**Background**

Our customers furnish period rooms and small hotels in the French Empire style. They ask for an oval side table with a drawer and a small low shelf, to stand by a chair or free in a room. It holds a lamp or a tray, with letters or needlework out of sight.

We are a small furniture maker with joinery, routing, pressing, bending and finishing of our own. We buy from timber, board and veneer merchants, fittings dealers, upholsterers, glass and stone cutters, foundries, platers, and turning and laser shops.

**Goals**

- It must look right from every side, with figural ornament in the style.
- Top surface 700 to 860 mm above the floor, with room for a 400 x 300 mm tray.
- Carry 20 kg at the middle of the top and sag less than 1 mm.
- The drawer takes A5 paper flat, contents 35 mm deep and 2 kg. It locks with a key.
- When open, at least 130 mm of the drawer's inside is clear of the top. Pulling it takes 15 N at most.
- The shelf takes an ornament 100 mm across its base and 2 kg.

**Constraints**

- 60 tables a year, made to order.
- Direct cost, labour included, of 900 euros at most.
- No longer than 650 mm, and under 10 kg, so that one person can move it.
- Nothing fixed to the drawer front stands more than 5 mm proud of it, where it would catch clothes.
- With the drawer shut and the table empty, it stands a 10 degree tilt. It also stays up with the loaded drawer fully open.
- The drawer cannot be pulled out by accident: its stop holds 200 N with the table held.
- A foot survives an 80 N knock.
- Heated rooms, 35 to 65% relative humidity, on carpet or hard floors.

**Design reasoning**

**What the brief loads**

The 20 kg on the top is mild. The harder cases are a knock on a foot, the open drawer trying to tip a light table, and wood that swells around a drawer.

**Decisions**

1. **Four legs on the diagonals.** A column with three feet on a circle of 250 mm radius is lighter, but its tipping line lies only 125 mm from the centre. With the loaded drawer open, a level pull of about 9 N would tip it, and the drawer needs about 10 N to move. Four feet on nearly the same circle put the front line at 180 mm.

2. **An oval of four arcs, 590 x 510 mm and 780 mm high.** The arcs meet on the planes of the legs, so each apron is an arc of one radius and needs one simple form. The tray's corners stay about 30 mm inside the rim. The price is depth: 510 mm stands well out from a wall.

3. **The drawer in a long side.** In an end, the drawer front would bow 88 mm over its width. In the long side it bows 40 mm over a 314 mm chord, which wastes less of the box.

4. **A plywood top, 18 mm thick.** A solid top 510 mm wide would move about 6 mm between dry and damp seasons (510 x 5% moisture x 0.25% per percent) and would crack its inlays. Plywood stays still, costs less and can be screwed fast. A 400 mm strip spanning 520 mm between the end aprons sags 200 x 520³ / (48 x 5,000 x 400 x 18³/12) = 0.6 mm. A solid maple line, 4 x 3 mm, takes the rounded edge, and a mahogany band below it hides the plies.

5. **S-curved beech legs tied at the waist.** Each is 40 mm square at the post and 16 mm at the foot. Untied, an 80 N knock at the floor would put 80 x 0.687 = 55 N m on the apron joint. Four beech stretchers, 12 x 15 mm, tie the waists to the shelf. Their 10 x 14 x 18 mm tenons leave 7 mm cheeks in the leg. The ankle is the weak place, because the curve crosses the grain at up to 48 degrees. A sideways knock gives 80 x 100 / (22 x 19²/6) = 6 MPa there.

6. **Laminated cherry aprons, 20 x 75 mm.** Sawn from solid, an end apron would need a plank over 100 mm thick and would have short grain at its ends. Pressed plies follow the bow. Tenons of 8 x 56 x 17 mm enter closed mortises.

7. **Wooden runners and long drawer sides.** Metal slides would show and would take width from the box. The maple sides run on polyethylene strips, 13.5 x 0.5 mm, with 0.6 mm of play each side. One strip lies flush along each beech runner and the rails at its ends, and one along each kicker; they are wider than the 9 mm sides, which so touch no wood below or above. The sides continue 112 mm behind the box, so 195 mm still bears when the drawer is open 182 mm; without this, 83 mm would. Kickers above hold the rear down. The drawer front has 1 mm gaps: its 74 mm height swells about 0.5 mm from a mid-season start.

8. **No knob.** A knob would break the 5 mm limit. Fingers reach under the front into a space 29 mm deep at the middle and 18 mm high. It narrows toward the ends. A lock with a 6 mm throw puts its bolt 5 mm into a slot in the top.

9. **A turn button as the outer stop.** A fixed stop would trap the drawer for good. This beech button, 50 x 16 x 6 mm, overlaps the upper front rail by 10 mm and lets the drawer out when turned flat. With 200 N at its tip, 17 mm past its felt washer, it sees 200 x 17 / (16 x 6²/6) = 35 MPa. Its screw then pulls with about 425 N on 9 mm of thread.

10. **Ornament that repeats.** Carving 240 busts a year by hand would break the cost aim. One brass casting serves all four legs. Stringing, lozenge banding and oval fans are bought ready made, and the other inlays are flat veneer shapes. The back gets the same banding as the front.

**How each family is made at 60 a year**

- Top, shelf, rails, runners, kickers and stretchers: CNC router. Inside corners take the cutter's radius. One stretcher shape, countersunk on both faces, serves both hands.
- Legs: routed from planks on edges and flanks, then drilled in a jig. The curves waste timber, but bending wood 40 mm thick is riskier.
- Aprons and drawer front: plies pressed over a form, then routed.
- Veneer shapes: laser-cut from 1 mm leaf, glued into recesses 0.9 mm deep and scraped flush at 0.8 mm. The band round the top's rim is bent hot over a form.
- Edge line: strip steamed over a form, then rounded.
- Drawer sides and back: routed maple. Bottom: 4 mm plywood.
- Busts: lost-wax casting, since the relief is too fine for sand.
- Escutcheon: turned brass with a milled keyhole.
- Bought: lock and key, screws, brass nails, 6 x 30 mm dowels, felt washer, self-adhesive polyethylene strip, stringing, banding and fans.

**Putting it together**

1. Glue the inlays into legs, aprons, drawer front, shelf and top, then the band and the edge line round the top.
2. Glue a stretcher and the dowels into each leg.
3. Clamp each end apron between its two legs.
4. Draw both ends onto the back apron and four rails in one clamping. The dowels lie parallel to the back apron's tenons, so this is possible.
5. Fit runners, kickers and corner blocks. They go in after the frame closes, and runners and kickers have 0.5 mm of play at each end.
6. Glue and screw the shelf onto the stretchers.
7. Level, stain and varnish the show wood, and varnish the beds of the strips so that these stick. Then press in the strips and pin on the busts.
8. Glue up the drawer, with its lock and escutcheon. Slide it in and screw on the button.
9. Screw the top on from below with six screws.

**Check against the brief**

- Style from every side: met. All four sides have inlay, and every leg has a bust.
- Height: met, 780 mm. Length: met, 590 mm. Tray: met.
- 20 kg on the top: met by calculation, 0.6 mm sag.
- Drawer contents: met, 252 mm between the sides and 40 mm deep; 2 kg on an A5 stack puts 20 x 252/4 / (148 x 4²/6) = 3 MPa in the bottom, and plywood bears 10 or more even across its face grain. Lock: met.
- Opening: met, 145 mm clear of the top at the sides. That is only about half of the box.
- Pull: to be tested. The drawer weighs about 9 N and its contents 20 N, and the rear presses up with about 11 N, so a friction of 0.2 gives (29 + 2 x 11) x 0.2 = 10 N, and 15 N allows 0.29. Waxed wood would do, but on dry wood at 0.4 it would be 20 N, a miss that would also tip the table, and renewing wax is easily forgotten. So the runners, rails and kickers have polyethylene strips, which need no wax, let in flush because the sides have only 1 mm of room in height; the pull on them is to be measured with the drawer loaded.
- Shelf: met for size, with 112 mm flat across its narrow way. Its 2 kg load is to be tested.
- Proud of the drawer front: met, 3.9 mm over the nail heads.
- Tilt: met. Even with all its weight at the top surface, it would stand atan(180/780) = 13 degrees.
- Loaded drawer open: met, with about 12 N m in hand. But safety in use is missed: leaning on the drawer with 50 N, or a level pull of 17 N against the stop, tips the table. That could throw a lamp onto someone, and the 10 kg limit leaves little room for ballast, so the feet must stand further out to front and back. How far has to be worked out from the loads that furniture tests put on an open drawer; the ankles will be loaded more.
- Stop at 200 N: to be tested, mainly the button's screw.
- Foot knock: to be tested at the ankle and the stretcher joint.
- Mass: to be tested on the first table; about 9 kg by estimate.
- Humidity: met at the drawer front by the 1 mm gap; the sliding fit is to be tested through a season.
- Floors: not shown. The feet are beech, 16 mm square, and the model has no glides; these have to be chosen for hard floors, and the table tried on carpet.
- Cost: not costed; materials, bought pieces and labour have to be summed against the 900 euros before release. The plywood top, the single bust pattern and the bought inlays serve it.
- Volume: met in principle; no process needs more than simple forms and one wax die.

Smaller compromises remain. The busts have a little play on their pins, and the flat escutcheon stands 0.3 mm off the bowed front at its sides.

**Open points**

The model that follows does not yet show the wider stance or the glides. Both hold up release, as does the cost sum.

design.py (build123d, millimetres) builds the pieces and their assembly, and ends with product, the parts list, where each made piece names the folder of its shop programs. Its other words: bodies: what moves as one, the first standing still; joins: how the copies of a body hold; joints: a tree, each at 0 in the pose drawn; holds_by: the pair that keeps a setting, or hand, or load; stops: copies that meet at the end of a range; order: each copy with the way it comes from, and how far; show: about six seconds of the product at work; carries: the load of its use; yearly: how many are made in a year; spec: the ratings, loads, sizes and flows of such a product. Part 1 of 2:

FILE: design.py
"""Inlaid oval side table: bow-front drawer, four S-curved legs with cast brass busts, and a small shelf."""
from functools import cache
from math import asin, cos, degrees, exp, hypot, pi, radians, sin, tan

from build123d import *


# The oval is four arcs that meet on the planes of the legs. Radii are those of the end arcs.
HEIGHT, LEG_ANGLE, END_CENTRE = 780, 58, 56
SIDE_CENTRE = END_CENTRE * tan(radians(LEG_ANGLE))
SIDE_EXTRA = hypot(END_CENTRE, SIDE_CENTRE)
END, SIDE = (0, LEG_ANGLE), (SIDE_EXTRA, 90 - LEG_ANGLE)  # each arc: radius beyond the end arc's, half angle
LEAF, VENEER, GLUE = 1, 0.8, 0.1  # inlays are separate woods: a leaf is glued in proud, then scraped flush, as it is drawn
RECESS = VENEER + GLUE
# Sanding breaks every wooden edge by 0.4; the edges are drawn sharp

# Top: maple-faced plywood, drawn as one solid
TOP_R, TOP_T, TOP_ROUND = 238, 18, 2
TOP_Z, RIM_R = HEIGHT - TOP_T, TOP_R + RECESS
EDGE_LINE_W, EDGE_LINE_H = 4, 3  # a solid maple line takes the rounded edge, and covers the plies and the top of the edge band
LINE_R, LINE_W = 179, 4.5
MEDALLION, DIAMOND = (98, 57), (19, 19)  # half length, half width
STAR_WAIST = (29, 29)  # where two points of the lozenge meet

# Aprons and their banding; the back and the right end repeat the front and the left end
APRON_R, APRON_T, APRON_H = 225, 20, 75
APRON_Z = TOP_Z - APRON_H
TENON_X, TENON_T, TENON_L, TENON_H, MORTISE_DEPTH = 214, 8, 17, 56, 17.5
BAND_W, BAND_H, BAND_Z, BAND_INSET, DOT, DOT_PITCH = 6.5, 46, 36, 18, 4.6, 6

# Legs: x runs outward from the centre of an end arc
POST_IN, POST_OUT, POST_W, POST_Z = 186, 226, 40, 686
NECK_OUT, NECK_W, NECK_Z = 223, 35, 604
FOOT_W, SPLAY = 16, 22
# Each edge from the top down: straight run, then radius and turn (outward is positive)
OUTER_EDGE = [(96, 170, -23.5), (161, 280, 23.5), (16, 185, 46), (33.5, 62, -46)]
INNER_EDGE = [(86, 200, -21.5), (164.5, 270, 21.5), (28, 195, 48), (41.5, 50, -48)]
STRING_W, STRING_INSET, STRING_Z = 2.4, 5, 597
FAN, FAN_T, FAN_Z = (15.5, 34), 1.5, 724
FAN_RIM, FAN_HUB, RAYS, RAY_W, SCALLOP = (11.5, 30.5), (2.6, 4.6), 16, 0.9, 0.5
BLOCK_L, BLOCK_H, BLOCK_T, BLOCK_TOE, BLOCK_COVE = 24, 51, 30, 4, 55  # coved knees under the lower rails

# Stretchers and shelf
STRETCHER_W, STRETCHER_H, STRETCHER_Z = 12, 15, 258
STRETCHER_ANGLE, STRETCHER_GRAIN = 25, 45  # the arm at the leg, and its grain, from the table's long axis
STRETCHER_ARM, STRETCHER_R, STRETCHER_TURN = 42.5, 60, 40
STRETCHER_TAIL, STRETCHER_SCREWS = 20, (3, 25)  # its end under the shelf, and the screws from there
STUB, STUB_L, STUB_DEPTH = (10, 14), 18, 18.5  # its tenon in the leg
SHELF, SHELF_T, SHELF_ROUND = (84, 58), 14, 2
SHELF_Z = STRETCHER_Z + STRETCHER_H
SHELF_LINE, SHELF_LINE_W, SHELF_MEDALLION, STAR_HOLLOW, SHELF_DIAMOND = (51, 30), 1.2, (47, 26.5), 5.5, (7.5, 7.5)

# Frame inside the apron
RAIL_T, RAIL_IN, RAIL_OUT, RAIL_END, RELIEF = 12, 128, 192, 180, 8  # the rail leaves 29 for the fingers behind the drawer front
LAP_L, LAP_R = 12, 4
END_PLAY = 0.5  # runners, kickers and back rails are so much short, so that the aprons' shoulders close first
RUNNER_X, RUNNER_W, KICKER_W = 122, 24, 50
GUIDE_H, GUIDE_END, LEAD_IN = 10, 161.5, (2.5, 8)  # the guides run up to the posts
TOP_SCREWS = [(159, y) for y in (-95, 0, 95)]
DOWEL_D, DOWEL_L, DOWEL_DEPTH, RAIL_DOWELS, BACK_DOWEL = 6, 30, 16, (-7.5, 5), 196

# Drawer
GAP = 1
BOX_X, BOX_H, SIDE_REAR, SIDE_T, PLAY = 135, 50, 185, 9, 0.6  # the sides run on behind the box and guide it when it is open
BOX_Z = APRON_Z + RAIL_T
RUN_T, RUN_W = 0.5, BOX_X + PLAY - GLUE - RUNNER_X  # polyethylene strips under and over the sides, up to the guides
LAND_Y, TAIL_L, TAIL_ANGLE = -195, 8, 8  # sliding dovetails
BACK_Y, BACK_T, BOTTOM_T, BOTTOM_UP, GROOVE, GROOVE_CUTTER = 61, 12, 4, 6, 3, 16
BUTTON_L, BUTTON_W, BUTTON_T, BUTTON_Z = 50, 16, 6, 735
FELT_T, FELT_GAP = 1, 0.8  # a squeezed felt washer keeps the button's friction as the wood shrinks
STROKE = BACK_Y - FELT_GAP - BUTTON_T + RAIL_IN  # 68% of the box's length
FRONT_R = APRON_R + SIDE_EXTRA
FRONT_Y = SIDE_CENTRE - FRONT_R
ESCUTCHEON_D, ESCUTCHEON_T, ESCUTCHEON_Z, ESCUTCHEON_PINS = 27, 2.5, 727, (-9.7, 9.7)
ESCUTCHEON_RIM, ESCUTCHEON_EDGE, FIELD_D, FIELD_DEPTH = 11.2, 0.6, 16.4, 0.5
KEYHOLE_D, KEYHOLE_W, KEYHOLE_UP, KEYHOLE_DOWN, KEYHOLE_PLAY = 6, 3.6, 4, 7.5, 0.5
# Half-mortise drawer lock, 52 mm plate, 30 mm to the pin
LOCK_PLATE, LOCK_CASE, LOCK_SCREWS, BOLT, THROW = (52, 50, 1.5), (28, 44, 9), (-21, 21), (16, 20, 4), 6
LOCK_Y, LOCK_TOP, LOCK_SCREW_DROP, LOCK_R = FRONT_Y + APRON_T, TOP_Z - GAP, 25, 3

# Busts: x runs outward from the leg's face
BUST_W, BUST_H, BUST_PLATE, CHEEK_L, BUST_PIN = 40, 77, 3, 18, (-9, 40)
SADDLE_W, SADDLE_R = NECK_W + 1, 0.5  # it straddles the leg
FLUTES, FLUTE_R, FLUTE_DEPTH, PLINTH_H = (-15, -11, -7, -3), 2.2, 0.6, 4
CORD, CORD_W = [(-16.8, 35), (-1.2, 57)], 1.5
BUST_HOLLOWS = [(59, 20, 28, 9), (16, 30, 24, 9)]  # z, width, height, depth
# The relief, mirrored about its middle: y, z, half width, half height, rise
MASSES = {"head": (0, 57, 13, 17, 15), "hair": (0, 68, 19, 6.5, 16.5), "diadem": (0, 74.5, 21, 3.5, 17.5),
          "braid": (15.5, 50, 3.5, 18, 8), "neck": (0, 38, 7.5, 12, 9), "shoulders": (0, 17, 21, 20, 14.5),
          "breast": (8.5, 15, 10, 10, 17), "girdle": (0, 2, 21, 7, 14)}
FEATURES = {"nose": (0, 56, 1.5, 4, 1.8), "nose tip": (0, 52, 2.3, 1.7, 3), "socket": (5.8, 58.3, 3.6, 2.2, -2.6),
            "eye": (5.8, 58, 2.2, 1, 2), "brow": (6, 61.3, 4, 1, 0.8), "cheek": (6.5, 52, 3.5, 3.5, 0.8),
            "upper lip": (0, 48, 3.2, 0.9, 1.8), "lower lip": (0, 45, 2.5, 0.9, 2.2), "chin": (0, 42, 3.2, 1.5, 2.5),
            "parting": (0, 66, 1.2, 3.5, -1.5), "knot": (0, 11, 3, 5, 2)}
FOLD_PITCH, FOLD_RISE = 4, 0.5

PIN_D, PIN_HOLE, BUST_PIN_L, ESCUTCHEON_PIN_L = 1.6, 2, 12, 10
# Holes for the screws and pins: pilot and its depth, or clearance and countersink
TOP_PILOT, SHELF_PILOT, LOCK_PILOT, BUST_PILOT, ESCUTCHEON_PILOT = (2.8, 14), (2.1, 10.5), (1.8, 13), (1.2, 10.5), (1.2, 8)
SINK_4, SINK_3, BUTTON_PILOT = (4.5, 8), (3.4, 6), 2.8
ALL_WAYS = [Rot(0, 0, 0), Rot(180, 0, 0), Rot(0, 180, 0), Rot(0, 0, 180)]  # a flat quarter, turned over or round
BOTH_ENDS = [Rot(0, 0, 0), Rot(0, 0, 180)]
ENDS = [turn * Pos(END_CENTRE, 0, 0) for turn in BOTH_ENDS]
BACK, FRONT = [turn * Pos(0, -SIDE_CENTRE, 0) * Rot(0, 0, 90) for turn in BOTH_ENDS]
# Front right, back right, back left, front left: place, and the side (y) on which the end apron lies
LEGS = [(end * Rot(0, 0, -hand * LEG_ANGLE), hand) for end in ENDS for hand in (1, -1)]
AT_BACK = (False, True, True, False)


# ---------------------------------------------------------------- shared outlines

def toward(place, way=(1, 0, 0)):
    return (place * Pos(way)).position - place.position


def oval(radius):
    x, y = END_CENTRE + radius * cos(radians(LEG_ANGLE)), radius * sin(radians(LEG_ANGLE))
    with BuildSketch() as shape:
        with BuildLine():
            for s in (1, -1):
                RadiusArc((s * x, s * y), (s * x, -s * y), radius)
                RadiusArc((-s * x, s * y), (s * x, s * y), radius + SIDE_EXTRA)
        make_face()
    return shape.sketch


def ellipse(size, grow=0.0):
    with BuildSketch() as shape:
        Ellipse(size[0] + grow, size[1] + grow)
    return shape.sketch


def star(size, hollow=0.0):
    """Four points on the axes, joined by straight or hollow sides."""
    tips = [(size[0], 0), (0, size[1]), (-size[0], 0), (0, -size[1])]
    with BuildSketch() as shape:
        with BuildLine():
            for a, b in zip(tips, tips[1:] + tips[:1]):
                SagittaArc(a, b, hollow) if hollow else Line(a, b)
        make_face()
    return shape.sketch


def arc_wall(radius, thickness, half_angle, z, height):
    """A piece of a ring about z, its crown toward +x."""
    with BuildPart() as wall:
        with BuildSketch(Plane.XZ.rotated((0, 0, -half_angle))):
            with Locations((radius, z)):
                Rectangle(thickness, height, align=(Align.MAX, Align.MIN))
        revolve(axis=Axis.Z, revolution_arc=2 * half_angle)
    return wall.part


def veneer(shape, less=None, quarter=False, thickness=VENEER):
    """A flat inlay with its middle plane at z = 0."""
    with BuildPart() as inlay:
        with BuildSketch():
            add(shape)
            if less:
                add(less, mode=Mode.SUBTRACT)
            if quarter:
                Rectangle(HEIGHT, HEIGHT, align=Align.MIN, mode=Mode.INTERSECT)
        extrude(amount=thickness / 2, both=True)
    return inlay.part


def bore(planes, d, depth):
    """Flat-bottomed holes along each plane's normal, open toward its back."""
    with BuildPart() as holes:
        with Locations(*[plane.offset(-d).location for plane in planes]):
            Cylinder(d / 2, depth + d, align=(Align.CENTER, Align.CENTER, Align.MIN))
    return holes.part


# ---------------------------------------------------------------- top

def make_top():
    with BuildPart() as top:
        extrude(oval(TOP_R), TOP_T)
        with BuildSketch(Plane.XY.offset(TOP_T)):
            add(oval(RIM_R))
            add(oval(RIM_R - EDGE_LINE_W - GLUE), mode=Mode.SUBTRACT)
        extrude(amount=-EDGE_LINE_H, mode=Mode.SUBTRACT)
        with BuildSketch(Plane.XY.offset(TOP_T)):
            add(oval(LINE_R + LINE_W / 2 + GLUE))
            add(oval(LINE_R - LINE_W / 2 - GLUE), mode=Mode.SUBTRACT)
            add(ellipse(MEDALLION, GLUE))
        extrude(amount=-RECESS, mode=Mode.SUBTRACT)
        with BuildSketch():  # slot for the bolt
            with Locations((0, LOCK_Y - LOCK_PLATE[2] - LOCK_CASE[2] / 2)):
                SlotCenterToCenter(BOLT[0], BOLT[2] + 2 * GAP)
        extrude(amount=THROW, mode=Mode.SUBTRACT)
        with Locations(*[turn * Pos(x, y, 0) for turn in BOTH_ENDS for x, y in TOP_SCREWS]):
            Hole(TOP_PILOT[0] / 2, TOP_PILOT[1])
    return top.part


def rim_angle(arc):
    return arc[1] - degrees(GLUE / 2 / (RIM_R + arc[0]))


def make_edge_band(arc):
    return arc_wall(RIM_R + arc[0], VENEER, rim_angle(arc), 0, TOP_T - EDGE_LINE_H)


def make_edge_line(arc):
    with BuildPart() as line:
        add(arc_wall(RIM_R + arc[0], EDGE_LINE_W, rim_angle(arc), TOP_T - EDGE_LINE_H, EDGE_LINE_H))
        fillet(line.edges().group_by(Axis.Z)[-1].sort_by(SortBy.LENGTH)[-1], TOP_ROUND)
    return line.part


def make_top_line():
    return veneer(oval(LINE_R + LINE_W / 2), oval(LINE_R - LINE_W / 2), quarter=True)


def make_top_segment():
    with BuildSketch() as lozenge:
        Polygon((0, 0), (MEDALLION[0], 0), STAR_WAIST, (0, MEDALLION[1]), align=None)
    return veneer(ellipse(MEDALLION), lozenge.sketch, quarter=True)


def make_top_lozenge(length):
    """One of the lozenge's four points, with its grain along it."""
    with BuildSketch() as point:
        Polygon((0, 0), (STAR_WAIST[0], -STAR_WAIST[1]), (length, 0), STAR_WAIST, align=None)
        offset(amount=-GLUE / 2)
    return veneer(point.sketch, star([v + GLUE for v in DIAMOND]))


def make_top_diamond():
    return veneer(star(DIAMOND))


# ---------------------------------------------------------------- legs

def leg_edge(x, steps, inset=0.0):
    """An edge of the leg from under the post to the floor, or a line that far inside it."""
    with BuildLine() as edge:
        point, way = Vector(x - inset, POST_Z), Vector(0, -1)
        for run, radius, turn in steps:
            line = Line(point, point + way * run)
            arc = JernArc(line @ 1, way, radius + (inset if turn > 0 else -inset), turn)
            point, way = arc @ 1, arc % 1
        Line(point, (point.X, 0))
    return edge.line


def leg_profile(inset=0.0):
    """The leg below its post, seen from the side."""
    outer, inner = leg_edge(NECK_OUT, OUTER_EDGE, inset), leg_edge(POST_IN, INNER_EDGE)
    with BuildSketch() as profile:
        with BuildLine():
            add([outer, inner])
            for end in (0, -1):
                Line(*[edge.vertices().sort_by(Axis.Y)[end] for edge in (outer, inner)])
        make_face()
    return profile.sketch


def flank(z, side, inset=0.0):
    """y of a flank at height z: the leg tapers to its foot, and runs out toward the table's end."""
    down = max(NECK_Z - z, 0) / NECK_Z
    return SPLAY * down + side * (NECK_W / 2 - (NECK_W - FOOT_W) / 2 * down - inset)


def leg_face(hand):
    """The tapered part of the leg seen from outside."""
    with BuildSketch() as face:
        corners = [(hand * flank(z, side), z) for side, z in ((-1, 0), (1, 0), (1, NECK_Z), (-1, NECK_Z))]
        Polygon(*corners[::hand], align=None)
    return face.sketch


# The black line is three mitred lengths: each from flank and height to flank and height
OUTER_STRING, HEAD_STRING, INNER_STRING = [(1, 0), (1, STRING_Z)], [(1, STRING_Z), (-1, STRING_Z)], [(-1, STRING_Z), (-1, 0)]


def string_shape(hand, lengths, width, depth, proud=0.0):
    with BuildPart() as line:
        with BuildSketch(Plane.XZ):
            add(leg_profile(-proud))
            add(leg_profile(depth), mode=Mode.SUBTRACT)
        extrude(amount=POST_W, both=True)
        with BuildSketch(Plane.YZ):
            for ends in lengths:
                corners = [(hand * flank(z, side, STRING_INSET - out * width / 2), z + out * width / 2 if z else 0)
                           for out in (1, -1) for side, z in ends[::out]]
                Polygon(*corners[::hand], align=None)
        extrude(amount=2 * POST_OUT, mode=Mode.INTERSECT)
    return line.part


WAIST_X = leg_edge(POST_IN, INNER_EDGE).bounding_box().min.X
STRETCHER_MID = STRETCHER_Z + STRETCHER_H / 2
WAIST_Y = flank(STRETCHER_MID, 0)
BUST_PILOTS = [Plane((NECK_OUT + BUST_PIN[0], side * NECK_W / 2, NECK_Z + BUST_PIN[1]), z_dir=(0, -side, 0)) for side in (1, -1)]
RAIL_LEVELS = (APRON_Z + RAIL_T / 2, TOP_Z - RAIL_T / 2)


def dowel_planes(hand, back, levels=RAIL_LEVELS):
    """Middles of the rails' dowels in a post. All those of one end lie along the back apron's tenon, so that this end is pushed on at once."""
    if back:
        return [Plane((BACK_DOWEL, -hand * POST_W / 2, z), z_dir=(0, hand, 0)) for z in levels]
    way = Vector(1, 0, 0).rotate(Axis.Z, hand * (2 * LEG_ANGLE - 90))
    return [Plane((POST_IN, hand * y, z), z_dir=way) for z in levels for y in RAIL_DOWELS]


def make_leg(hand, back):
    with BuildPart() as leg:
        with BuildSketch(Plane.XZ):
            add(leg_profile())
        extrude(amount=POST_W, both=True)
        with BuildSketch(Plane.YZ):
            add(leg_face(hand))
            with Locations((0, NECK_Z)):
                Rectangle(NECK_W, POST_Z - NECK_Z, align=(Align.CENTER, Align.MIN))
        extrude(amount=POST_OUT, mode=Mode.INTERSECT)
        with Locations((POST_IN, 0, POST_Z)):
            Box(POST_OUT - POST_IN, POST_W, TOP_Z - POST_Z, align=(Align.MIN, Align.CENTER, Align.MIN))
        add(string_shape(hand, [OUTER_STRING, HEAD_STRING, INNER_STRING], STRING_W + 2 * GLUE, RECESS, proud=1), mode=Mode.SUBTRACT)
        with BuildSketch(Plane((POST_OUT, 0, FAN_Z), x_dir=(0, 1, 0), z_dir=(1, 0, 0))):
            add(ellipse(FAN, GLUE))
        extrude(amount=-FAN_T, mode=Mode.SUBTRACT)
        for side in (hand, -hand) if back else (hand,):  # mortises for the aprons
            with BuildSketch(Plane.XZ.offset(-side * POST_W / 2)):
                with Locations((TENON_X, APRON_Z + APRON_H / 2)):
                    SlotOverall(TENON_H + 2 * GLUE, TENON_T + 2 * GLUE, rotation=90)
            extrude(amount=side * MORTISE_DEPTH, mode=Mode.SUBTRACT)
        with BuildSketch(Plane.YZ.offset(WAIST_X)):  # mortise for the stretcher
            with Locations((hand * WAIST_Y, STRETCHER_MID)):
                SlotOverall(STUB[1] + 2 * GLUE, STUB[0] + 2 * GLUE, rotation=90)
        extrude(amount=STUB_DEPTH, mode=Mode.SUBTRACT)
        add(bore(dowel_planes(hand, back), DOWEL_D, DOWEL_DEPTH), mode=Mode.SUBTRACT)
        add(bore(BUST_PILOTS, *BUST_PILOT), mode=Mode.SUBTRACT)
    return leg.part


def make_stringing(hand, length):
    return string_shape(hand, [length], STRING_W, VENEER)


@cache
def fan_web():
    """Rays from a ring round the eye to the points of a scalloped rim."""
    points = [Vector(FAN_RIM[0] * cos(2 * pi * k / RAYS), FAN_RIM[1] * sin(2 * pi * k / RAYS)) for k in range(RAYS + 1)]
    with BuildSketch() as web:
        with BuildLine():
            scallops = [SagittaArc(a, b, SCALLOP) for a, b in zip(points, points[1:])]
        make_face()
        offset(amount=RAY_W / 2)
        for scallop in scallops:
            with BuildSketch(mode=Mode.SUBTRACT):
                with BuildLine():
                    add(scallop)
                    Polyline(scallop @ 1, (0, 0), scallop @ 0)
                make_face()
                offset(amount=-RAY_W / 2)
        add(ellipse(FAN_HUB, RAY_W / 2))
        add(ellipse(FAN_HUB, -RAY_W / 2), mode=Mode.SUBTRACT)
    return web.sketch


def make_fan():
    with BuildPart() as fan:
        extrude(ellipse(FAN), -FAN_T)
        extrude(fan_web(), VENEER, dir=(0, 0, -1), mode=Mode.SUBTRACT)
    return fan.part


def make_fan_rays():
    return veneer(fan_web())


def make_corner_block():
    with BuildPart() as block:
        with BuildSketch():
            with BuildLine():
                edge = Polyline((-BLOCK_L, -BLOCK_TOE), (-BLOCK_L, 0), (0, 0), (0, -BLOCK_H), (-BLOCK_TOE, -BLOCK_H))
                RadiusArc(edge @ 0, edge @ 1, BLOCK_COVE)
            make_face()
        extrude(amount=BLOCK_T / 2, both=True)
    return block.part


def relief(y, z):
    """How far the bust stands out from the leg at y, z."""
    y = abs(y)
    rises = {name: rise * max(1 - ((y - y0) / w) ** 2 - ((z - z0) / h) ** 2, 0) ** 0.4 for name, (y0, z0, w, h, rise) in MASSES.items()}
    name = max(rises, key=rises.get)
    drape = hypot(1.2 * y, z - 36)
    across = {"hair": z - 0.45 * y, "braid": z + 0.6 * y, "girdle": z}.get(name, drape if drape > 16 and z < 33 else 0)
    folds = FOLD_RISE * sin(2 * pi * across / FOLD_PITCH)
    features = sum(rise * exp(-((y - y0) / w) ** 2 - ((z - z0) / h) ** 2) for y0, z0, w, h, rise in FEATURES.values())
    return max(rises[name] + folds + features, BUST_PLATE)

def make_bust():
    # The finest chasing of hair and dress is left to the hand
    across, flat = [float(y) for y in range(-21, 22)], 100  # lofted flat and then raised, so that the loft does not bulge
    with BuildPart() as bust:
        for z in range(-1, BUST_H + 2):
            with BuildSketch(Plane.XY.offset(z)):
                with BuildLine():
                    rises = [sum(relief(y + a, z + b) for a in (-0.3, 0.3) for b in (-0.3, 0.3)) / 4 for y in across]
                    front = add(Edge.make_spline([Vector(x / flat, y) for x, y in zip(rises, across)], parameters=across)).edge()
                    Polyline(front @ 1, (-1, across[-1]), (-1, across[0]), front @ 0)
                make_face()
        loft()
        scale(by=(flat, 1, 1), about=(0, 0, 0))
        with Locations((-CHEEK_L, 0, 0)):
            Box(3 * CHEEK_L, BUST_W, BUST_H, align=(Align.MIN, Align.CENTER, Align.MIN), mode=Mode.INTERSECT)
        with BuildSketch():
            RectangleRounded(2 * CHEEK_L, SADDLE_W, SADDLE_R, align=(Align.MAX, Align.CENTER))
        extrude(amount=BUST_H, mode=Mode.SUBTRACT)
        for z, width, height, depth in BUST_HOLLOWS:
            with BuildPart(Plane((0, 0, z), x_dir=(0, 1, 0), z_dir=(1, 0, 0)), mode=Mode.SUBTRACT) as hollow:
                Box(width, height, 2 * depth)
                fillet(hollow.edges(), depth - 1)
        for side in (1, -1):
            with Locations(*[(x, side * (BUST_W / 2 + FLUTE_R - FLUTE_DEPTH), PLINTH_H) for x in FLUTES]):
                Cylinder(FLUTE_R, BUST_H - 1.5 * PLINTH_H, align=(Align.CENTER, Align.CENTER, Align.MIN), mode=Mode.SUBTRACT)
            with BuildSketch(Plane.XZ.offset(-side * BUST_W / 2)):
                SlotCenterPoint((Vector(CORD[0]) + Vector(CORD[1])) / 2, CORD[1], CORD_W)
            extrude(amount=side * FLUTE_DEPTH)
        with Locations(Location((BUST_PIN[0], 0, BUST_PIN[1]), (90, 0, 0))):
            Hole(PIN_HOLE / 2)
    return bust.part


# ---------------------------------------------------------------- aprons

def band_angle(arc):
    """From the crown to the middle of the banding's upright."""
    return arc[1] - degrees((POST_W / 2 + BAND_INSET) / (APRON_R + arc[0]))


def band_groove(arc):
    radius, half, width = APRON_R + arc[0], band_angle(arc), BAND_W + 2 * GLUE
    with BuildPart() as groove:
        for w, mode in ((width, Mode.ADD), (-width, Mode.SUBTRACT)):
            add(arc_wall(radius, RECESS, half + degrees(w / 2 / radius), BAND_Z - (BAND_H + w) / 2, BAND_H + w), mode=mode)
    return groove.part

def make_banding(radius, length, upright=False):
    """A mitred length of banding between two corners of its frame: its dark wood, and its light lozenges."""
    # The lozenges run right through the strip; they are drawn as one piece on a backing
    half, rise = (0, length / 2) if upright else (degrees(length / 2 / radius), 0)
    along, outward = (Vector(0, 0, 1), Vector(0, 1, 0))[::1 if upright else -1]
    count = round(length / DOT_PITCH)
    dots = [Rot(0, 0, half * k / count) * Pos(radius, 0, rise * k / count) for k in range(-count, count + 1, 2)]

    def strip(thickness):
        with BuildPart() as mitred:
            add(arc_wall(radius, thickness, half + degrees(BAND_W / 2 / radius), -rise - BAND_W / 2, 2 * rise + BAND_W))
            for end, side in ((dots[0], -1), (dots[-1], 1)):
                split(bisect_by=Plane(end.position, z_dir=toward(end, outward - side * along)).offset(GLUE / 2))
        return mitred.part

    with BuildPart() as dark:
        add(strip(VENEER / 2))
        with Locations(*[dot * Rot(45, 0, 0) for dot in dots]):
            Box(4 * VENEER, DOT / 2 ** 0.5, DOT / 2 ** 0.5, mode=Mode.SUBTRACT)
    with BuildPart() as light:
        add(strip(VENEER))
        add(dark.part, mode=Mode.SUBTRACT)
    return dark.part, light.part


def long_banding(arc):
    return make_banding(APRON_R + arc[0], 2 * radians(band_angle(arc)) * (APRON_R + arc[0]))


def bow(arc, gap=0.0):
    """A laminated bow that ends on the flanks of two posts, with the recess for its banding."""
    # Its plies are drawn as one solid
    with BuildPart() as panel:
        add(arc_wall(APRON_R + arc[0], APRON_T, arc[1], 0, APRON_H - gap))
        for side in (1, -1):
            with Locations(Rot(0, 0, side * arc[1]) * Pos(APRON_R + arc[0], 0, 0)):
                Box(4 * APRON_T, POST_W + 2 * gap, 2 * APRON_H, mode=Mode.SUBTRACT)
        add(band_groove(arc), mode=Mode.SUBTRACT)
    return panel.part


def make_apron(arc):
    with BuildPart() as apron:
        add(bow(arc))
        for side in (1, -1):  # tenons
            with BuildSketch(Plane(Rot(0, 0, side * arc[1]) * Plane.XZ.offset(side * POST_W / 2).location)):
                with Locations((TENON_X + arc[0], APRON_H / 2)):
                    SlotOverall(TENON_H, TENON_T, rotation=90)
            extrude(amount=-side * TENON_L)
    return apron.part


# ---------------------------------------------------------------- frame inside the apron

def lap_outline(width, grow=0.0, short=0.0):
    with BuildSketch() as outline:
        with Locations((RUNNER_X + width / 2, 0)):
            RectangleRounded(width + 2 * grow, 2 * (RAIL_IN + LAP_L + grow - short), LAP_R)
    return outline.sketch


def run_bed():
    """What the strips' beds take from the running face of a rail, runner or kicker; they run out at its ends."""
    with BuildPart() as bed:
        with Locations(*[turn * Pos(RUNNER_X - GLUE, 0, RAIL_T) for turn in BOTH_ENDS]):
            Box(RUN_W + 2 * GLUE, HEIGHT, 2 * RUN_T, align=(Align.MIN, Align.CENTER, Align.CENTER))
    return bed.part


def rail_dowels(back):
    """The dowel holes of a rail that lies at the front with its underside at z = 0."""
    return [Plane(place * plane.location * Rot(180, 0, 0)) for place, hand in LEGS[::3] for plane in dowel_planes(hand, back, [RAIL_T / 2])]


def make_rail(lap_width, back):
    """The bowed corners of the front rails stop the drawer as it shuts; those of the back rails are glued to the apron."""
    with BuildPart() as rail:
        with BuildSketch():
            add(oval(APRON_R - APRON_T - GLUE))
            with Locations((0, -RAIL_IN)):
                Rectangle(2 * RAIL_END, RAIL_OUT - RAIL_IN, align=(Align.CENTER, Align.MAX), mode=Mode.INTERSECT)
            for place, hand in LEGS[::3]:
                with Locations(place * Pos(POST_IN, -hand * (POST_W / 2 + back * END_PLAY))):
                    Rectangle(POST_W, 2 * POST_W, align=(Align.MIN, Align.MIN if hand > 0 else Align.MAX), mode=Mode.SUBTRACT)
                    Circle(RELIEF / 2, mode=Mode.SUBTRACT)
        extrude(amount=RAIL_T)
        with BuildSketch(Plane.XY.offset(RAIL_T)):
            with Locations(*BOTH_ENDS):
                add(lap_outline(lap_width, GLUE))
        extrude(amount=-RAIL_T / 2, mode=Mode.SUBTRACT)
        add(bore(rail_dowels(back), DOWEL_D, DOWEL_DEPTH), mode=Mode.SUBTRACT)
        add(run_bed(), mode=Mode.SUBTRACT)
    return rail.part


def lapped_bar(width):
    with BuildPart() as bar:
        extrude(lap_outline(width, short=END_PLAY), RAIL_T)
        with Locations(*[turn * Pos(0, RAIL_IN - END_PLAY, 0) for turn in BOTH_ENDS]):
            Box(HEIGHT, LAP_L, RAIL_T, align=(Align.CENTER, Align.MIN, Align.CENTER), mode=Mode.SUBTRACT)
        add(run_bed(), mode=Mode.SUBTRACT)
    return bar.part


def make_runner():
    with BuildPart() as runner:
        add(lapped_bar(RUNNER_W))
        with BuildSketch(Plane.XY.offset(RAIL_T)):
            with BuildLine():
                inner, outer = BOX_X + PLAY, RUNNER_X + RUNNER_W
                Polyline((outer, 0), (outer, GUIDE_END), (inner + LEAD_IN[0], GUIDE_END), (inner, GUIDE_END - LEAD_IN[1]), (inner, 0))
                mirror(about=Plane.XZ)
            make_face()
        extrude(amount=GUIDE_H)
    return runner.part


def make_run_strip():
    """One length over a runner or kicker and the rails at its ends, trimmed to their bowed edges."""
    with BuildPart() as strip:
        with BuildSketch(Plane.XY.offset(RAIL_T)):
            add(oval(APRON_R - APRON_T - GLUE))
            with Locations((RUNNER_X, 0)):
                Rectangle(RUN_W, 2 * RAIL_OUT, align=(Align.MIN, Align.CENTER), mode=Mode.INTERSECT)
        extrude(amount=-RUN_T)
    return strip.part


def make_kicker():
    """Drawn upside down, like the upper rails."""
    with BuildPart() as kicker:
        add(lapped_bar(KICKER_W))
        with Locations(*[(x, y, RAIL_T) for x, y in TOP_SCREWS]):
            CounterSinkHole(SINK_4[0] / 2, SINK_4[1] / 2, counter_sink_angle=90)
    return kicker.part


# ---------------------------------------------------------------- stretchers and shelf

def stretcher_path():
    """From inside the leg to under the shelf. The shoulder is at the origin, and the grain runs along x."""
    with BuildLine() as path:
        way = Vector(-1, 0).rotate(Axis.Z, STRETCHER_GRAIN - STRETCHER_ANGLE)
        arm = Line(-way * STRETCHER_W, way * STRETCHER_ARM)
        bend = JernArc(arm @ 1, way, STRETCHER_R, -STRETCHER_TURN)
        Line(bend @ 1, bend @ 1 + bend % 1 * STRETCHER_TAIL)
    return Wire(path.edges())


SHOULDER = Rot(0, 0, STRETCHER_GRAIN - LEG_ANGLE)
STRETCHERS = [place * Pos(WAIST_X, hand * WAIST_Y, STRETCHER_MID) * Rot(90 - 90 * hand, 0, 0) * SHOULDER.inverse() for place, hand in LEGS]
STRETCHER_HOLES = [stretcher_path() @ (1 - run / stretcher_path().length) for run in STRETCHER_SCREWS]
SHELF_SCREWS = [tuple((place * Pos(hole)).position)[:2] for place in STRETCHERS for hole in STRETCHER_HOLES]


def make_stretcher():
    """One arm, countersunk from both faces: turned over, it serves the legs of the other hand."""
    with BuildPart() as stretcher:
        with BuildSketch():
            with BuildLine():
                add(stretcher_path())
                offset(amount=STRETCHER_W / 2)
            make_face()
            with Locations(SHOULDER):
                Rectangle(POST_W, 2 * POST_W, align=(Align.MIN, Align.CENTER), mode=Mode.SUBTRACT)
        extrude(amount=STRETCHER_H / 2, both=True)
        with BuildSketch(Plane(SHOULDER * Plane.YZ.location)):
            SlotOverall(STUB[1], STUB[0], rotation=90)
        extrude(amount=STUB_L)
        with Locations(*[Pos(hole) * face * Pos(0, 0, STRETCHER_H / 2) for hole in STRETCHER_HOLES for face in ALL_WAYS[:2]]):
            CounterSinkHole(SINK_3[0] / 2, SINK_3[1] / 2, counter_sink_angle=90)
    return stretcher.part


def make_shelf():
    with BuildPart() as shelf:
        extrude(ellipse(SHELF), SHELF_T)
        fillet(shelf.edges().group_by(Axis.Z)[-1], SHELF_ROUND)
        with BuildSketch(Plane.XY.offset(SHELF_T)):
            add(ellipse(SHELF_LINE, SHELF_LINE_W / 2 + GLUE))
            add(ellipse(SHELF_LINE, -SHELF_LINE_W / 2 - GLUE), mode=Mode.SUBTRACT)
            add(ellipse(SHELF_MEDALLION, GLUE))
        extrude(amount=-RECESS, mode=Mode.SUBTRACT)
        with Locations(*SHELF_SCREWS):
            Hole(SHELF_PILOT[0] / 2, SHELF_PILOT[1])
    return shelf.part


def make_shelf_line():
    return veneer(ellipse(SHELF_LINE, SHELF_LINE_W / 2), ellipse(SHELF_LINE, -SHELF_LINE_W / 2))


def make_shelf_segment():
    return veneer(ellipse(SHELF_MEDALLION), star(SHELF_MEDALLION, STAR_HOLLOW), quarter=True)


def make_shelf_star():
    return veneer(star([v - GLUE for v in SHELF_MEDALLION], STAR_HOLLOW), star([v + GLUE for v in SHELF_DIAMOND]))


def make_shelf_diamond():
    return veneer(star(SHELF_DIAMOND))


# ---------------------------------------------------------------- drawer

FACE = Plane((0, FRONT_Y, ESCUTCHEON_Z), x_dir=(1, 0, 0), z_dir=(0, -1, 0))
LOCK = Plane((0, LOCK_Y, LOCK_TOP), x_dir=(-1, 0, 0), z_dir=(0, 1, 0))
ESCUTCHEON_PILOTS = [Plane((x, FRONT_Y, ESCUTCHEON_Z), z_dir=(0, 1, 0)) for x in ESCUTCHEON_PINS]
SIDE_X = BOX_X - SIDE_T / 2
BOTTOM_X, BOTTOM_R = BOX_X - SIDE_T + GROOVE, FRONT_R - APRON_T + GROOVE
GROOVE_ANGLE = degrees(asin(BOTTOM_X / BOTTOM_R))


def keyhole(grow=0.0):
    with BuildSketch() as shape:
        with Locations((0, KEYHOLE_UP)):
            Circle(KEYHOLE_D / 2 + grow)
            RectangleRounded(KEYHOLE_W + 2 * grow, KEYHOLE_UP + KEYHOLE_DOWN + grow, 1 + grow, align=(Align.CENTER, Align.MAX))
    return shape.sketch


def tail(x, grow=0.0):
    """A sliding dovetail seen from above."""
    half, neck = SIDE_T / 2 + grow, SIDE_T / 2 + grow - TAIL_L * tan(radians(TAIL_ANGLE))
    with BuildSketch() as shape:
        Polygon((x - half, LAND_Y - TAIL_L), (x + half, LAND_Y - TAIL_L), (x + neck, LAND_Y), (x - neck, LAND_Y), align=None)
    return shape.sketch


def make_drawer_front():
    with BuildPart() as front:
        add(bow(SIDE, GAP).moved(Pos(0, 0, APRON_Z) * FRONT))
        for x in (SIDE_X, -SIDE_X):  # housings and dovetail slots, open below
            with BuildSketch(Plane.XZ.offset(-LAND_Y)):
                with Locations((x, BOX_Z + BOX_H + SIDE_T / 2)):
                    RectangleRounded(SIDE_T + 2 * GLUE, APRON_H, SIDE_T / 2, align=(Align.CENTER, Align.MAX))
            extrude(amount=-APRON_T, mode=Mode.SUBTRACT)
            with BuildSketch(Plane.XY.offset(APRON_Z)):
                add(tail(x, GLUE))
            extrude(amount=RAIL_T + BOX_H, mode=Mode.SUBTRACT)
            with Locations(Location((x, LAND_Y - TAIL_L, BOX_Z + BOX_H), (-90, 0, 0))):
                half = SIDE_T / 2 + GLUE
                Cone(half, half - TAIL_L * tan(radians(TAIL_ANGLE)), TAIL_L, align=(Align.CENTER, Align.CENTER, Align.MIN), mode=Mode.SUBTRACT)
        with BuildSketch(Plane.XY.offset(BOX_Z + BOTTOM_UP)):  # groove for the bottom
            with BuildLine(mode=Mode.PRIVATE) as track:
                CenterArc((0, SIDE_CENTRE), BOTTOM_R - GROOVE_CUTTER / 2, -90 - GROOVE_ANGLE, 2 * GROOVE_ANGLE)
            SlotArc(track.edge(), GROOVE_CUTTER)
        extrude(amount=BOTTOM_T + 2 * GLUE, dir=(0, 0, 1), mode=Mode.SUBTRACT)
        for (w, h, _), depth in ((LOCK_PLATE, LOCK_PLATE[2]), (LOCK_CASE, LOCK_PLATE[2] + LOCK_CASE[2])):  # lock recess
            with BuildSketch(LOCK):
                RectangleRounded(w + 2 * GLUE, 2 * (h + GLUE), LOCK_R)
            extrude(amount=depth, both=True, mode=Mode.SUBTRACT)
        with Locations(*[LOCK.location * Pos(x, -LOCK_SCREW_DROP, 0) for x in LOCK_SCREWS]):
            Hole(LOCK_PILOT[0] / 2, LOCK_PILOT[1])
        with BuildSketch(FACE):
            add(keyhole(KEYHOLE_PLAY))
        extrude(amount=-APRON_T, mode=Mode.SUBTRACT)
        add(bore(ESCUTCHEON_PILOTS, *ESCUTCHEON_PILOT), mode=Mode.SUBTRACT)
    return front.part


def make_drawer_side(hand):
    # With the groove for the bottom and the housing for the back
    with BuildPart() as side:
        with BuildSketch():
            with Locations((hand * SIDE_X, LAND_Y)):
                Rectangle(SIDE_T, SIDE_REAR - LAND_Y, align=(Align.CENTER, Align.MIN))
            add(tail(hand * SIDE_X))
        extrude(amount=BOX_H)
        with Locations((0, 0, BOTTOM_UP)):
            Box(2 * BOTTOM_X, HEIGHT, BOTTOM_T + 2 * GLUE, align=(Align.CENTER, Align.CENTER, Align.MIN), mode=Mode.SUBTRACT)
        with Locations((0, BACK_Y + BACK_T / 2, 0)):
            Box(2 * BOTTOM_X, BACK_T + 2 * GLUE, 2 * BOX_H, mode=Mode.SUBTRACT)
    return side.part


def make_drawer_back():
    # It stands on the bottom
    with BuildPart() as back:
        with Locations((0, 0, BOTTOM_UP + BOTTOM_T)):
            Box(2 * BOTTOM_X, BACK_T, BOX_H - BOTTOM_UP - BOTTOM_T, align=(Align.CENTER, Align.MIN, Align.MIN))
        with Locations(Location((0, 0, BUTTON_Z - BOX_Z), (90, 0, 0))):
            Hole(BUTTON_PILOT / 2)
    return back.part


def make_drawer_bottom():
    with BuildPart() as bottom:
        with BuildSketch():
            with Locations((0, SIDE_CENTRE)):
                Circle(BOTTOM_R - 2 * GLUE)
            with Locations((0, BACK_Y + BACK_T)):
                Rectangle(2 * (BOTTOM_X - 2 * GLUE), HEIGHT, align=(Align.CENTER, Align.MAX), mode=Mode.INTERSECT)
        extrude(amount=BOTTOM_T)
    return bottom.part


def make_turn_button():
    # Balanced on its screw. Upright, either end meets the upper rail; turned flat, it lets the drawer out
    with BuildPart() as button:
        with BuildSketch():
            SlotOverall(BUTTON_L, BUTTON_W, rotation=90)
        extrude(amount=BUTTON_T)
        with Locations((0, 0, BUTTON_T)):
            CounterSinkHole(SINK_4[0] / 2, SINK_4[1] / 2, counter_sink_angle=90)
    return button.part


def make_escutcheon():
    with BuildPart() as escutcheon:
        with BuildSketch(Plane.XZ):
            with BuildLine():
                edge = Polyline((ESCUTCHEON_D / 2, ESCUTCHEON_EDGE), (ESCUTCHEON_D / 2, 0), (0, 0), (0, ESCUTCHEON_T), (ESCUTCHEON_RIM, ESCUTCHEON_T))
                TangentArc(edge @ 1, edge @ 0, tangent=(1, 0))
            make_face()
        revolve(axis=Axis.Z)
        with Locations((0, 0, ESCUTCHEON_T)):
            Hole(FIELD_D / 2, FIELD_DEPTH)
        extrude(keyhole(), ESCUTCHEON_T, mode=Mode.SUBTRACT)
        with Locations(*[(x, 0) for x in ESCUTCHEON_PINS]):
            Hole(PIN_HOLE / 2)
    return escutcheon.part


# ---------------------------------------------------------------- bought pieces

def make_lock_bolt():
    with BuildPart() as bolt:
        with Locations((0, 0, -LOCK_PLATE[2] - LOCK_CASE[2] / 2)):
            Box(*BOLT, align=(Align.CENTER, Align.MAX, Align.CENTER))
            with Locations((0, -BOLT[1], 0)):
                Box(BOLT[0] + 4, 3, BOLT[2], align=(Align.CENTER, Align.MIN, Align.CENTER))
    return bolt.part


def make_lock_case():
    with BuildPart() as case:
        for (w, h, t), z in ((LOCK_PLATE, 0), (LOCK_CASE, -LOCK_PLATE[2])):
            with BuildSketch(Plane.XY.offset(z)):
                RectangleRounded(w, 2 * h, LOCK_R)
                split(bisect_by=Plane.XZ)
            extrude(amount=-t)
        with Locations((0, 0, -LOCK_PLATE[2] - LOCK_CASE[2] / 2)):
            Box(BOLT[0] + 2 * GLUE, BOLT[1], BOLT[2] + 2 * GLUE, align=(Align.CENTER, Align.MAX, Align.CENTER), mode=Mode.SUBTRACT)
            with Locations((0, -BOLT[1], 0)):
                Box(BOLT[0] + 5, 3 + THROW, BOLT[2] + 2 * GLUE, align=(Align.CENTER, Align.MIN, Align.CENTER), mode=Mode.SUBTRACT)
        with BuildSketch(Plane.XY.offset(-LOCK_PLATE[2])):
            with Locations((0, ESCUTCHEON_Z - LOCK_TOP)):
                add(keyhole())
                with Locations((0, KEYHOLE_UP)):
                    Circle(1.2, mode=Mode.SUBTRACT)
        extrude(amount=-LOCK_CASE[2], mode=Mode.SUBTRACT)
        with Locations(*[(x, -LOCK_SCREW_DROP, 0) for x in LOCK_SCREWS]):
            CounterSinkHole(2.8 / 2, 2.5, counter_sink_angle=90)
    return case.part


def make_key():
    with BuildPart() as key:
        Torus(9, 2.5)
        with Locations(Location((30, 0, 0), (0, 90, 0))):
            Cylinder(2.4, 42)
            with Locations((0, 0, 21)):
                Hole(1.3, 10)
        with Locations((47, 6.4, 0)):
            Box(6, 9, 2.5)
    return key.part


def make_screw(d, length):
    with BuildPart() as screw:
        Cone(d / 2, d, d / 2, align=(Align.CENTER, Align.CENTER, Align.MAX))
        Cylinder(d / 2, length - 1.2 * d, align=(Align.CENTER, Align.CENTER, Align.MAX))
        with Locations((0, 0, -length)):
            Cone(0.1, d / 2, 1.2 * d, align=(Align.CENTER, Align.CENTER, Align.MIN))
    return screw.part


def make_felt_washer():
    with BuildPart() as washer:
        Cylinder(BUTTON_W / 2, FELT_T)
        Hole(SINK_4[0] / 2)
    return washer.part


def make_pin(length):
    with BuildPart() as pin:
        Sphere(1.4, arc_size1=0, align=(Align.CENTER, Align.CENTER, Align.MIN))
        Cylinder(PIN_D / 2, length, align=(Align.CENTER, Align.CENTER, Align.MAX))
    return pin.part


def make_dowel():
    # Its flutes are drawn as room for the glue all round
    with BuildPart() as dowel:
        Cylinder(DOWEL_D / 2 - 0.03, DOWEL_L)
    return dowel.part


if __name__ == "__main__":
    on_top, on_shelf = Pos(0, 0, HEIGHT - VENEER / 2), Pos(0, 0, SHELF_Z + SHELF_T - VENEER / 2)
    rim, apron, box = Pos(0, 0, TOP_Z), Pos(0, 0, APRON_Z), Pos(0, 0, BOX_Z)
    hung = rim * Rot(0, 180, 0)
    fans = [place * Plane((POST_OUT, 0, FAN_Z), x_dir=(0, 1, 0), z_dir=(1, 0, 0)).location for place, _ in LEGS]
    busts = [place * Pos(NECK_OUT, 0, NECK_Z) for place, _ in LEGS]
    button = Location((0, BACK_Y - FELT_GAP, BUTTON_Z), (90, 0, 0))

    heads = [place * Pos(NECK_OUT - VENEER / 2, 0, 0) * Rot(0, 0, 90 - 90 * hand) * Pos(VENEER / 2 - NECK_OUT, 0, 0) for place, hand in LEGS]
    frames = [(apron * place * Pos(0, 0, BAND_Z) * way, arc) for place, arc in zip([*ENDS, BACK, FRONT], (END, END, SIDE, SIDE)) for way in ALL_WAYS[:2]]
    lengthwise = [frame * Pos(0, 0, BAND_H / 2) for frame, _ in frames]
    uprights = [frame * Rot(0, 0, band_angle(arc)) * Pos(arc[0], 0, 0) for frame, arc in frames]
    end_banding, side_banding, upright_banding = long_banding(END), long_banding(SIDE), make_banding(APRON_R, BAND_H, upright=True)

    def copies(piece, places):
        return [place * piece for place in places]

    assembly = Compound(children=[
        LEGS[0][0] * make_leg(1, False),  # Front right leg-1
        LEGS[1][0] * make_leg(-1, True),  # Back right leg-1
        LEGS[2][0] * make_leg(1, True),  # Back left leg-1
        LEGS[3][0] * make_leg(-1, False),  # Front left leg-1
        *copies(make_stringing(1, OUTER_STRING), [place for place, _ in LEGS[::2]]),  # Stringing right hand
        *copies(make_stringing(-1, OUTER_STRING), [place for place, _ in LEGS[1::2]]),  # Stringing left hand
        *copies(make_stringing(1, INNER_STRING), [place for place, _ in LEGS[::2]]),  # Inner stringing right hand
        *copies(make_stringing(-1, INNER_STRING), [place for place, _ in LEGS[1::2]]),  # Inner stringing left hand
        *copies(make_stringing(1, HEAD_STRING), heads),  # Stringing head
        *copies(make_fan(), fans),  # Fan
        *copies(make_fan_rays(), [fan * Pos(0, 0, -VENEER / 2) for fan in fans]),  # Fan rays
        *copies(make_corner_block(), [place * Location((POST_IN, 0, APRON_Z), (90, 0, 0)) for place, _ in LEGS]),  # Corner block
        *copies(make_bust(), busts),  # Bust
        *copies(make_pin(BUST_PIN_L), [bust * Location((BUST_PIN[0], s * BUST_W / 2, BUST_PIN[1]), (-90 * s, 0, 0)) for bust in busts for s in (1, -1)]),  # Bust pin
        *copies(make_dowel(), [place * plane.location for (place, hand), back in zip(LEGS, AT_BACK) for plane in dowel_planes(hand, back)]),  # Dowel
        *copies(make_apron(END), [apron * end for end in ENDS]),  # End apron
        apron * BACK * make_apron(SIDE),  # Back apron-1
        *copies(end_banding[0], lengthwise[:4]),  # End banding
        *copies(end_banding[1], lengthwise[:4]),  # End lozenges
        *copies(side_banding[0], lengthwise[4:]),  # Side banding
        *copies(side_banding[1], lengthwise[4:]),  # Side lozenges
        *copies(upright_banding[0], uprights),  # Upright banding
        *copies(upright_banding[1], uprights),  # Upright lozenges
        apron * make_rail(RUNNER_W, False),  # Lower rail-1
        apron * BOTH_ENDS[1] * make_rail(RUNNER_W, True),  # Lower back rail-1
        *copies(make_runner(), [apron * turn for turn in BOTH_ENDS]),  # Runner
        hung * make_rail(KICKER_W, False),  # Upper rail-1
        hung * BOTH_ENDS[1] * make_rail(KICKER_W, True),  # Upper back rail-1
        *copies(make_kicker(), [hung * turn for turn in BOTH_ENDS]),  # Kicker
        *copies(make_run_strip(), [face * turn for face in (apron, hung) for turn in BOTH_ENDS]),  # Run strip
        *copies(make_stretcher(), STRETCHERS),  # Stretcher
        Pos(0, 0, SHELF_Z) * make_shelf(),  # Shelf-1
        on_shelf * make_shelf_line(),  # Shelf line-1
        *copies(make_shelf_segment(), [on_shelf * way for way in ALL_WAYS]),  # Shelf segment
        on_shelf * make_shelf_star(),  # Shelf star-1
        on_shelf * make_shelf_diamond(),  # Shelf diamond-1

        *copies(make_screw(3, 25), [Location((x, y, STRETCHER_Z), (180, 0, 0)) for x, y in SHELF_SCREWS]),  # Shelf screw
        rim * make_top(),  # Top-1
        *copies(make_edge_band(END), [rim * end for end in ENDS]),  # End edge band
        *copies(make_edge_band(SIDE), [rim * BACK, rim * FRONT]),  # Side edge band
        *copies(make_edge_line(END), [rim * end for end in ENDS]),  # End edge line
        *copies(make_edge_line(SIDE), [rim * BACK, rim * FRONT]),  # Side edge line
        *copies(make_top_line(), [on_top * way for way in ALL_WAYS]),  # Top line
        *copies(make_top_segment(), [on_top * way for way in ALL_WAYS]),  # Top segment
        *copies(make_top_lozenge(MEDALLION[0]), [on_top * turn for turn in BOTH_ENDS]),  # Top lozenge
        *copies(make_top_lozenge(MEDALLION[1]), [on_top * turn * Rot(0, 0, 90) for turn in BOTH_ENDS]),  # Top short lozenge
        on_top * make_top_diamond(),  # Top diamond-1
        *copies(make_screw(4, 25), [hung * turn * Pos(x, y, RAIL_T) for turn in BOTH_ENDS for x, y in TOP_SCREWS]),  # Top screw
        Pos(0, 0, 0) * make_drawer_front(),  # Drawer front-1
        box * make_drawer_side(1),  # Right drawer side-1
        box * make_drawer_side(-1),  # Left drawer side-1
        box * Pos(0, BACK_Y, 0) * make_drawer_back(),  # Drawer back-1
        box * Pos(0, 0, BOTTOM_UP) * make_drawer_bottom(),  # Drawer bottom-1
        button * Pos(0, 0, -FELT_GAP / 2) * make_felt_washer(),  # Felt washer-1
        button * make_turn_button(),  # Turn button-1
        button * Pos(0, 0, BUTTON_T) * make_screw(4, 16),  # Button screw-1
        LOCK.location * make_lock_case(),  # Lock case-1
        LOCK.location * make_lock_bolt(),  # Lock bolt-1
        *copies(make_screw(2.5, 12), [LOCK.location * Pos(x, -LOCK_SCREW_DROP, 0) for x in LOCK_SCREWS]),  # Lock screw
        FACE.location * make_escutcheon(),  # Escutcheon-1
        *copies(make_pin(ESCUTCHEON_PIN_L), [FACE.location * Pos(x, 0, ESCUTCHEON_T) for x in ESCUTCHEON_PINS]),  # Escutcheon pin
        box * Pos(-20, -60, BOTTOM_UP + BOTTOM_T + 2.5) * make_key(),  # Key-1
    ])


def named(piece, count, first=1):
    return [f"{piece}-{k}" for k in range(first, first + count)]


def step(copies, way=(0, 0, 1), travel=30):
    return {"put": [copies] if isinstance(copies, str) else copies, "from": [round(v, 4) for v in way], "travel": travel}


# Material and finish. The legs are beech, which is strong across the grain, as their ankles need.
# Inlays go in bare; they are scraped flush, sanded, stained and varnished with their ground
LEG_WOOD, APRON_WOOD, RAIL_WOOD = ("beech", "#a04c1e beech"), ("cherry", "#c06418 cherry"), ("cherry", "cherry")
RUNNER_WOOD, BOX_WOOD = ("beech", "beech"), ("maple", "maple")  # left bare and unwaxed, but for varnish in the strips' beds: the drawer runs on strips
BLACK, DARK, RED, LIGHT = ("maple", "#2a150e maple"), ("rosewood", "rosewood"), ("mahogany", "#7e320f mahogany"), ("maple", "#e59c44 maple")
BAND_WOOD = ("mahogany", "#aa4812 mahogany")
MADE = {
    "Front right leg": LEG_WOOD, "Back right leg": LEG_WOOD, "Back left leg": LEG_WOOD, "Front left leg": LEG_WOOD, "Corner block": LEG_WOOD,
    "Bust": ("brass CC754S", "antique brass"), "End apron": APRON_WOOD, "Back apron": APRON_WOOD,
    "Lower rail": RAIL_WOOD, "Lower back rail": RAIL_WOOD, "Runner": RUNNER_WOOD,
    "Upper rail": RAIL_WOOD, "Upper back rail": RAIL_WOOD, "Kicker": ("pine", "pine"), "Stretcher": LEG_WOOD,
    "Shelf": ("maple", "#dc8a30 maple"), "Shelf segment": DARK, "Shelf star": APRON_WOOD, "Shelf diamond": DARK,
    "Top": ("plywood", "#de8628 maple"), "End edge band": BAND_WOOD, "Side edge band": BAND_WOOD, "End edge line": LIGHT, "Side edge line": LIGHT,
    "Top line": RED, "Top segment": RED, "Top lozenge": LIGHT, "Top short lozenge": ("maple", "#cc7626 maple"), "Top diamond": RED,
    "Drawer front": APRON_WOOD, "Right drawer side": BOX_WOOD, "Left drawer side": BOX_WOOD, "Drawer back": BOX_WOOD,
    "Drawer bottom": ("plywood", "plywood"), "Turn button": ("beech", "beech"), "Escutcheon": ("brass C360", "#75644c brass")}


def stock(name, wood, **more):
    return {"bought": name, "material": wood[0], "finish": wood[1], **more}


BRASS = {"finish": "brass", "material": "brass"}
LOCK_UNIT = {"bought": "half-mortise drawer lock 52 x 50, 30 mm to pin", **BRASS}
STRINGING = ["Stringing right hand", "Stringing left hand", "Inner stringing right hand", "Inner stringing left hand", "Stringing head"]
BOUGHT = {
    # Stringing and banding are straight-grained strip, sold by the metre and bent in the groove; fans come ready made, faced with paper
    **{name: stock(f"black-dyed stringing {STRING_W} x {LEAF}, mitred length {k + 1}", BLACK, flexible=True) for k, name in enumerate(STRINGING)},
    "Shelf line": stock(f"black-dyed stringing {SHELF_LINE_W} x {LEAF}, one length with scarfed ends", BLACK, flexible=True),
    **{f"{kind} {part}": stock(f"lozenge inlay banding {BAND_W} x {LEAF}, mitred {kind.lower()} length", wood, flexible=True)
       for kind in ("End", "Side", "Upright") for part, wood in (("banding", BLACK), ("lozenges", ("maple", "#f2b050 maple")))},
    **{name: stock(f"oval fan inlay {2 * FAN[0]:g} x {2 * FAN[1]:g}", wood) for name, wood in (("Fan", RED), ("Fan rays", LIGHT))},
    "Dowel": stock(f"beech dowel {DOWEL_D} x {DOWEL_L}", RUNNER_WOOD),
    "Felt washer": {"bought": f"felt washer {BUTTON_W} x {SINK_4[0]} x {FELT_T}", "material": "felt", "finish": "brown felt"},
    "Run strip": {"bought": f"self-adhesive polyethylene strip {RUN_W:g} x {RUN_T}, length {2 * RAIL_OUT}", "material": "polyethylene", "finish": "white plastic", "grams": 2.4},
    "Bust pin": {"bought": f"brass round-head nail {PIN_D} x {BUST_PIN_L}", **BRASS},
    "Escutcheon pin": {"bought": f"brass round-head nail {PIN_D} x {ESCUTCHEON_PIN_L}", **BRASS},
    "Shelf screw": {"bought": "WOOD 3x25"}, "Top screw": {"bought": "WOOD 4x25"}, "Lock screw": {"bought": "WOOD 2.5x12"}, "Button screw": {"bought": "WOOD 4x16"},
    "Lock case": {**LOCK_UNIT, "grams": 60}, "Lock bolt": {**LOCK_UNIT, "grams": 10},
    "Key": {"bought": "hollow-stem key of the drawer lock", **BRASS, "grams": 15}}  # kept in the drawer

LEG_COPIES = ["Front right leg-1", "Back right leg-1", "Back left leg-1", "Front left leg-1"]
FRONT_RAILS, BACK_RAILS = ["Lower rail-1", "Upper rail-1"], ["Lower back rail-1", "Upper back rail-1"]
TOP_INLAYS = [*named("Top line", 4), *named("Top segment", 4), *named("Top lozenge", 2), *named("Top short lozenge", 2), "Top diamond-1"]
SHELF_INLAYS = ["Shelf line-1", *named("Shelf segment", 4), "Shelf star-1", "Shelf diamond-1"]
EDGE_BANDS = dict(zip(named("End edge band", 2) + named("Side edge band", 2), [*ENDS, BACK, FRONT]))
EDGE_LINES = named("End edge line", 2) + named("Side edge line", 2)
PANELS = list(zip(["End apron-1", "End apron-2", "Back apron-1", "Drawer front-1"], [*ENDS, BACK, FRONT]))
DRAWER_SIDES = ["Right drawer side-1", "Left drawer side-1"]
UP, DOWN, FORWARD, BEHIND = (0, 0, 1), (0, 0, -1), (0, -1, 0), (0, 1, 0)

glued = [(inlay, "Top-1") for inlay in [*TOP_INLAYS, *EDGE_BANDS, *EDGE_LINES]] + [(piece, "Shelf-1") for piece in SHELF_INLAYS + named("Stretcher", 4)]
glued += [(bar, rail) for bars, *rails in zip(("Runner", "Kicker"), FRONT_RAILS, BACK_RAILS) for bar in named(bars, 2) for rail in rails]
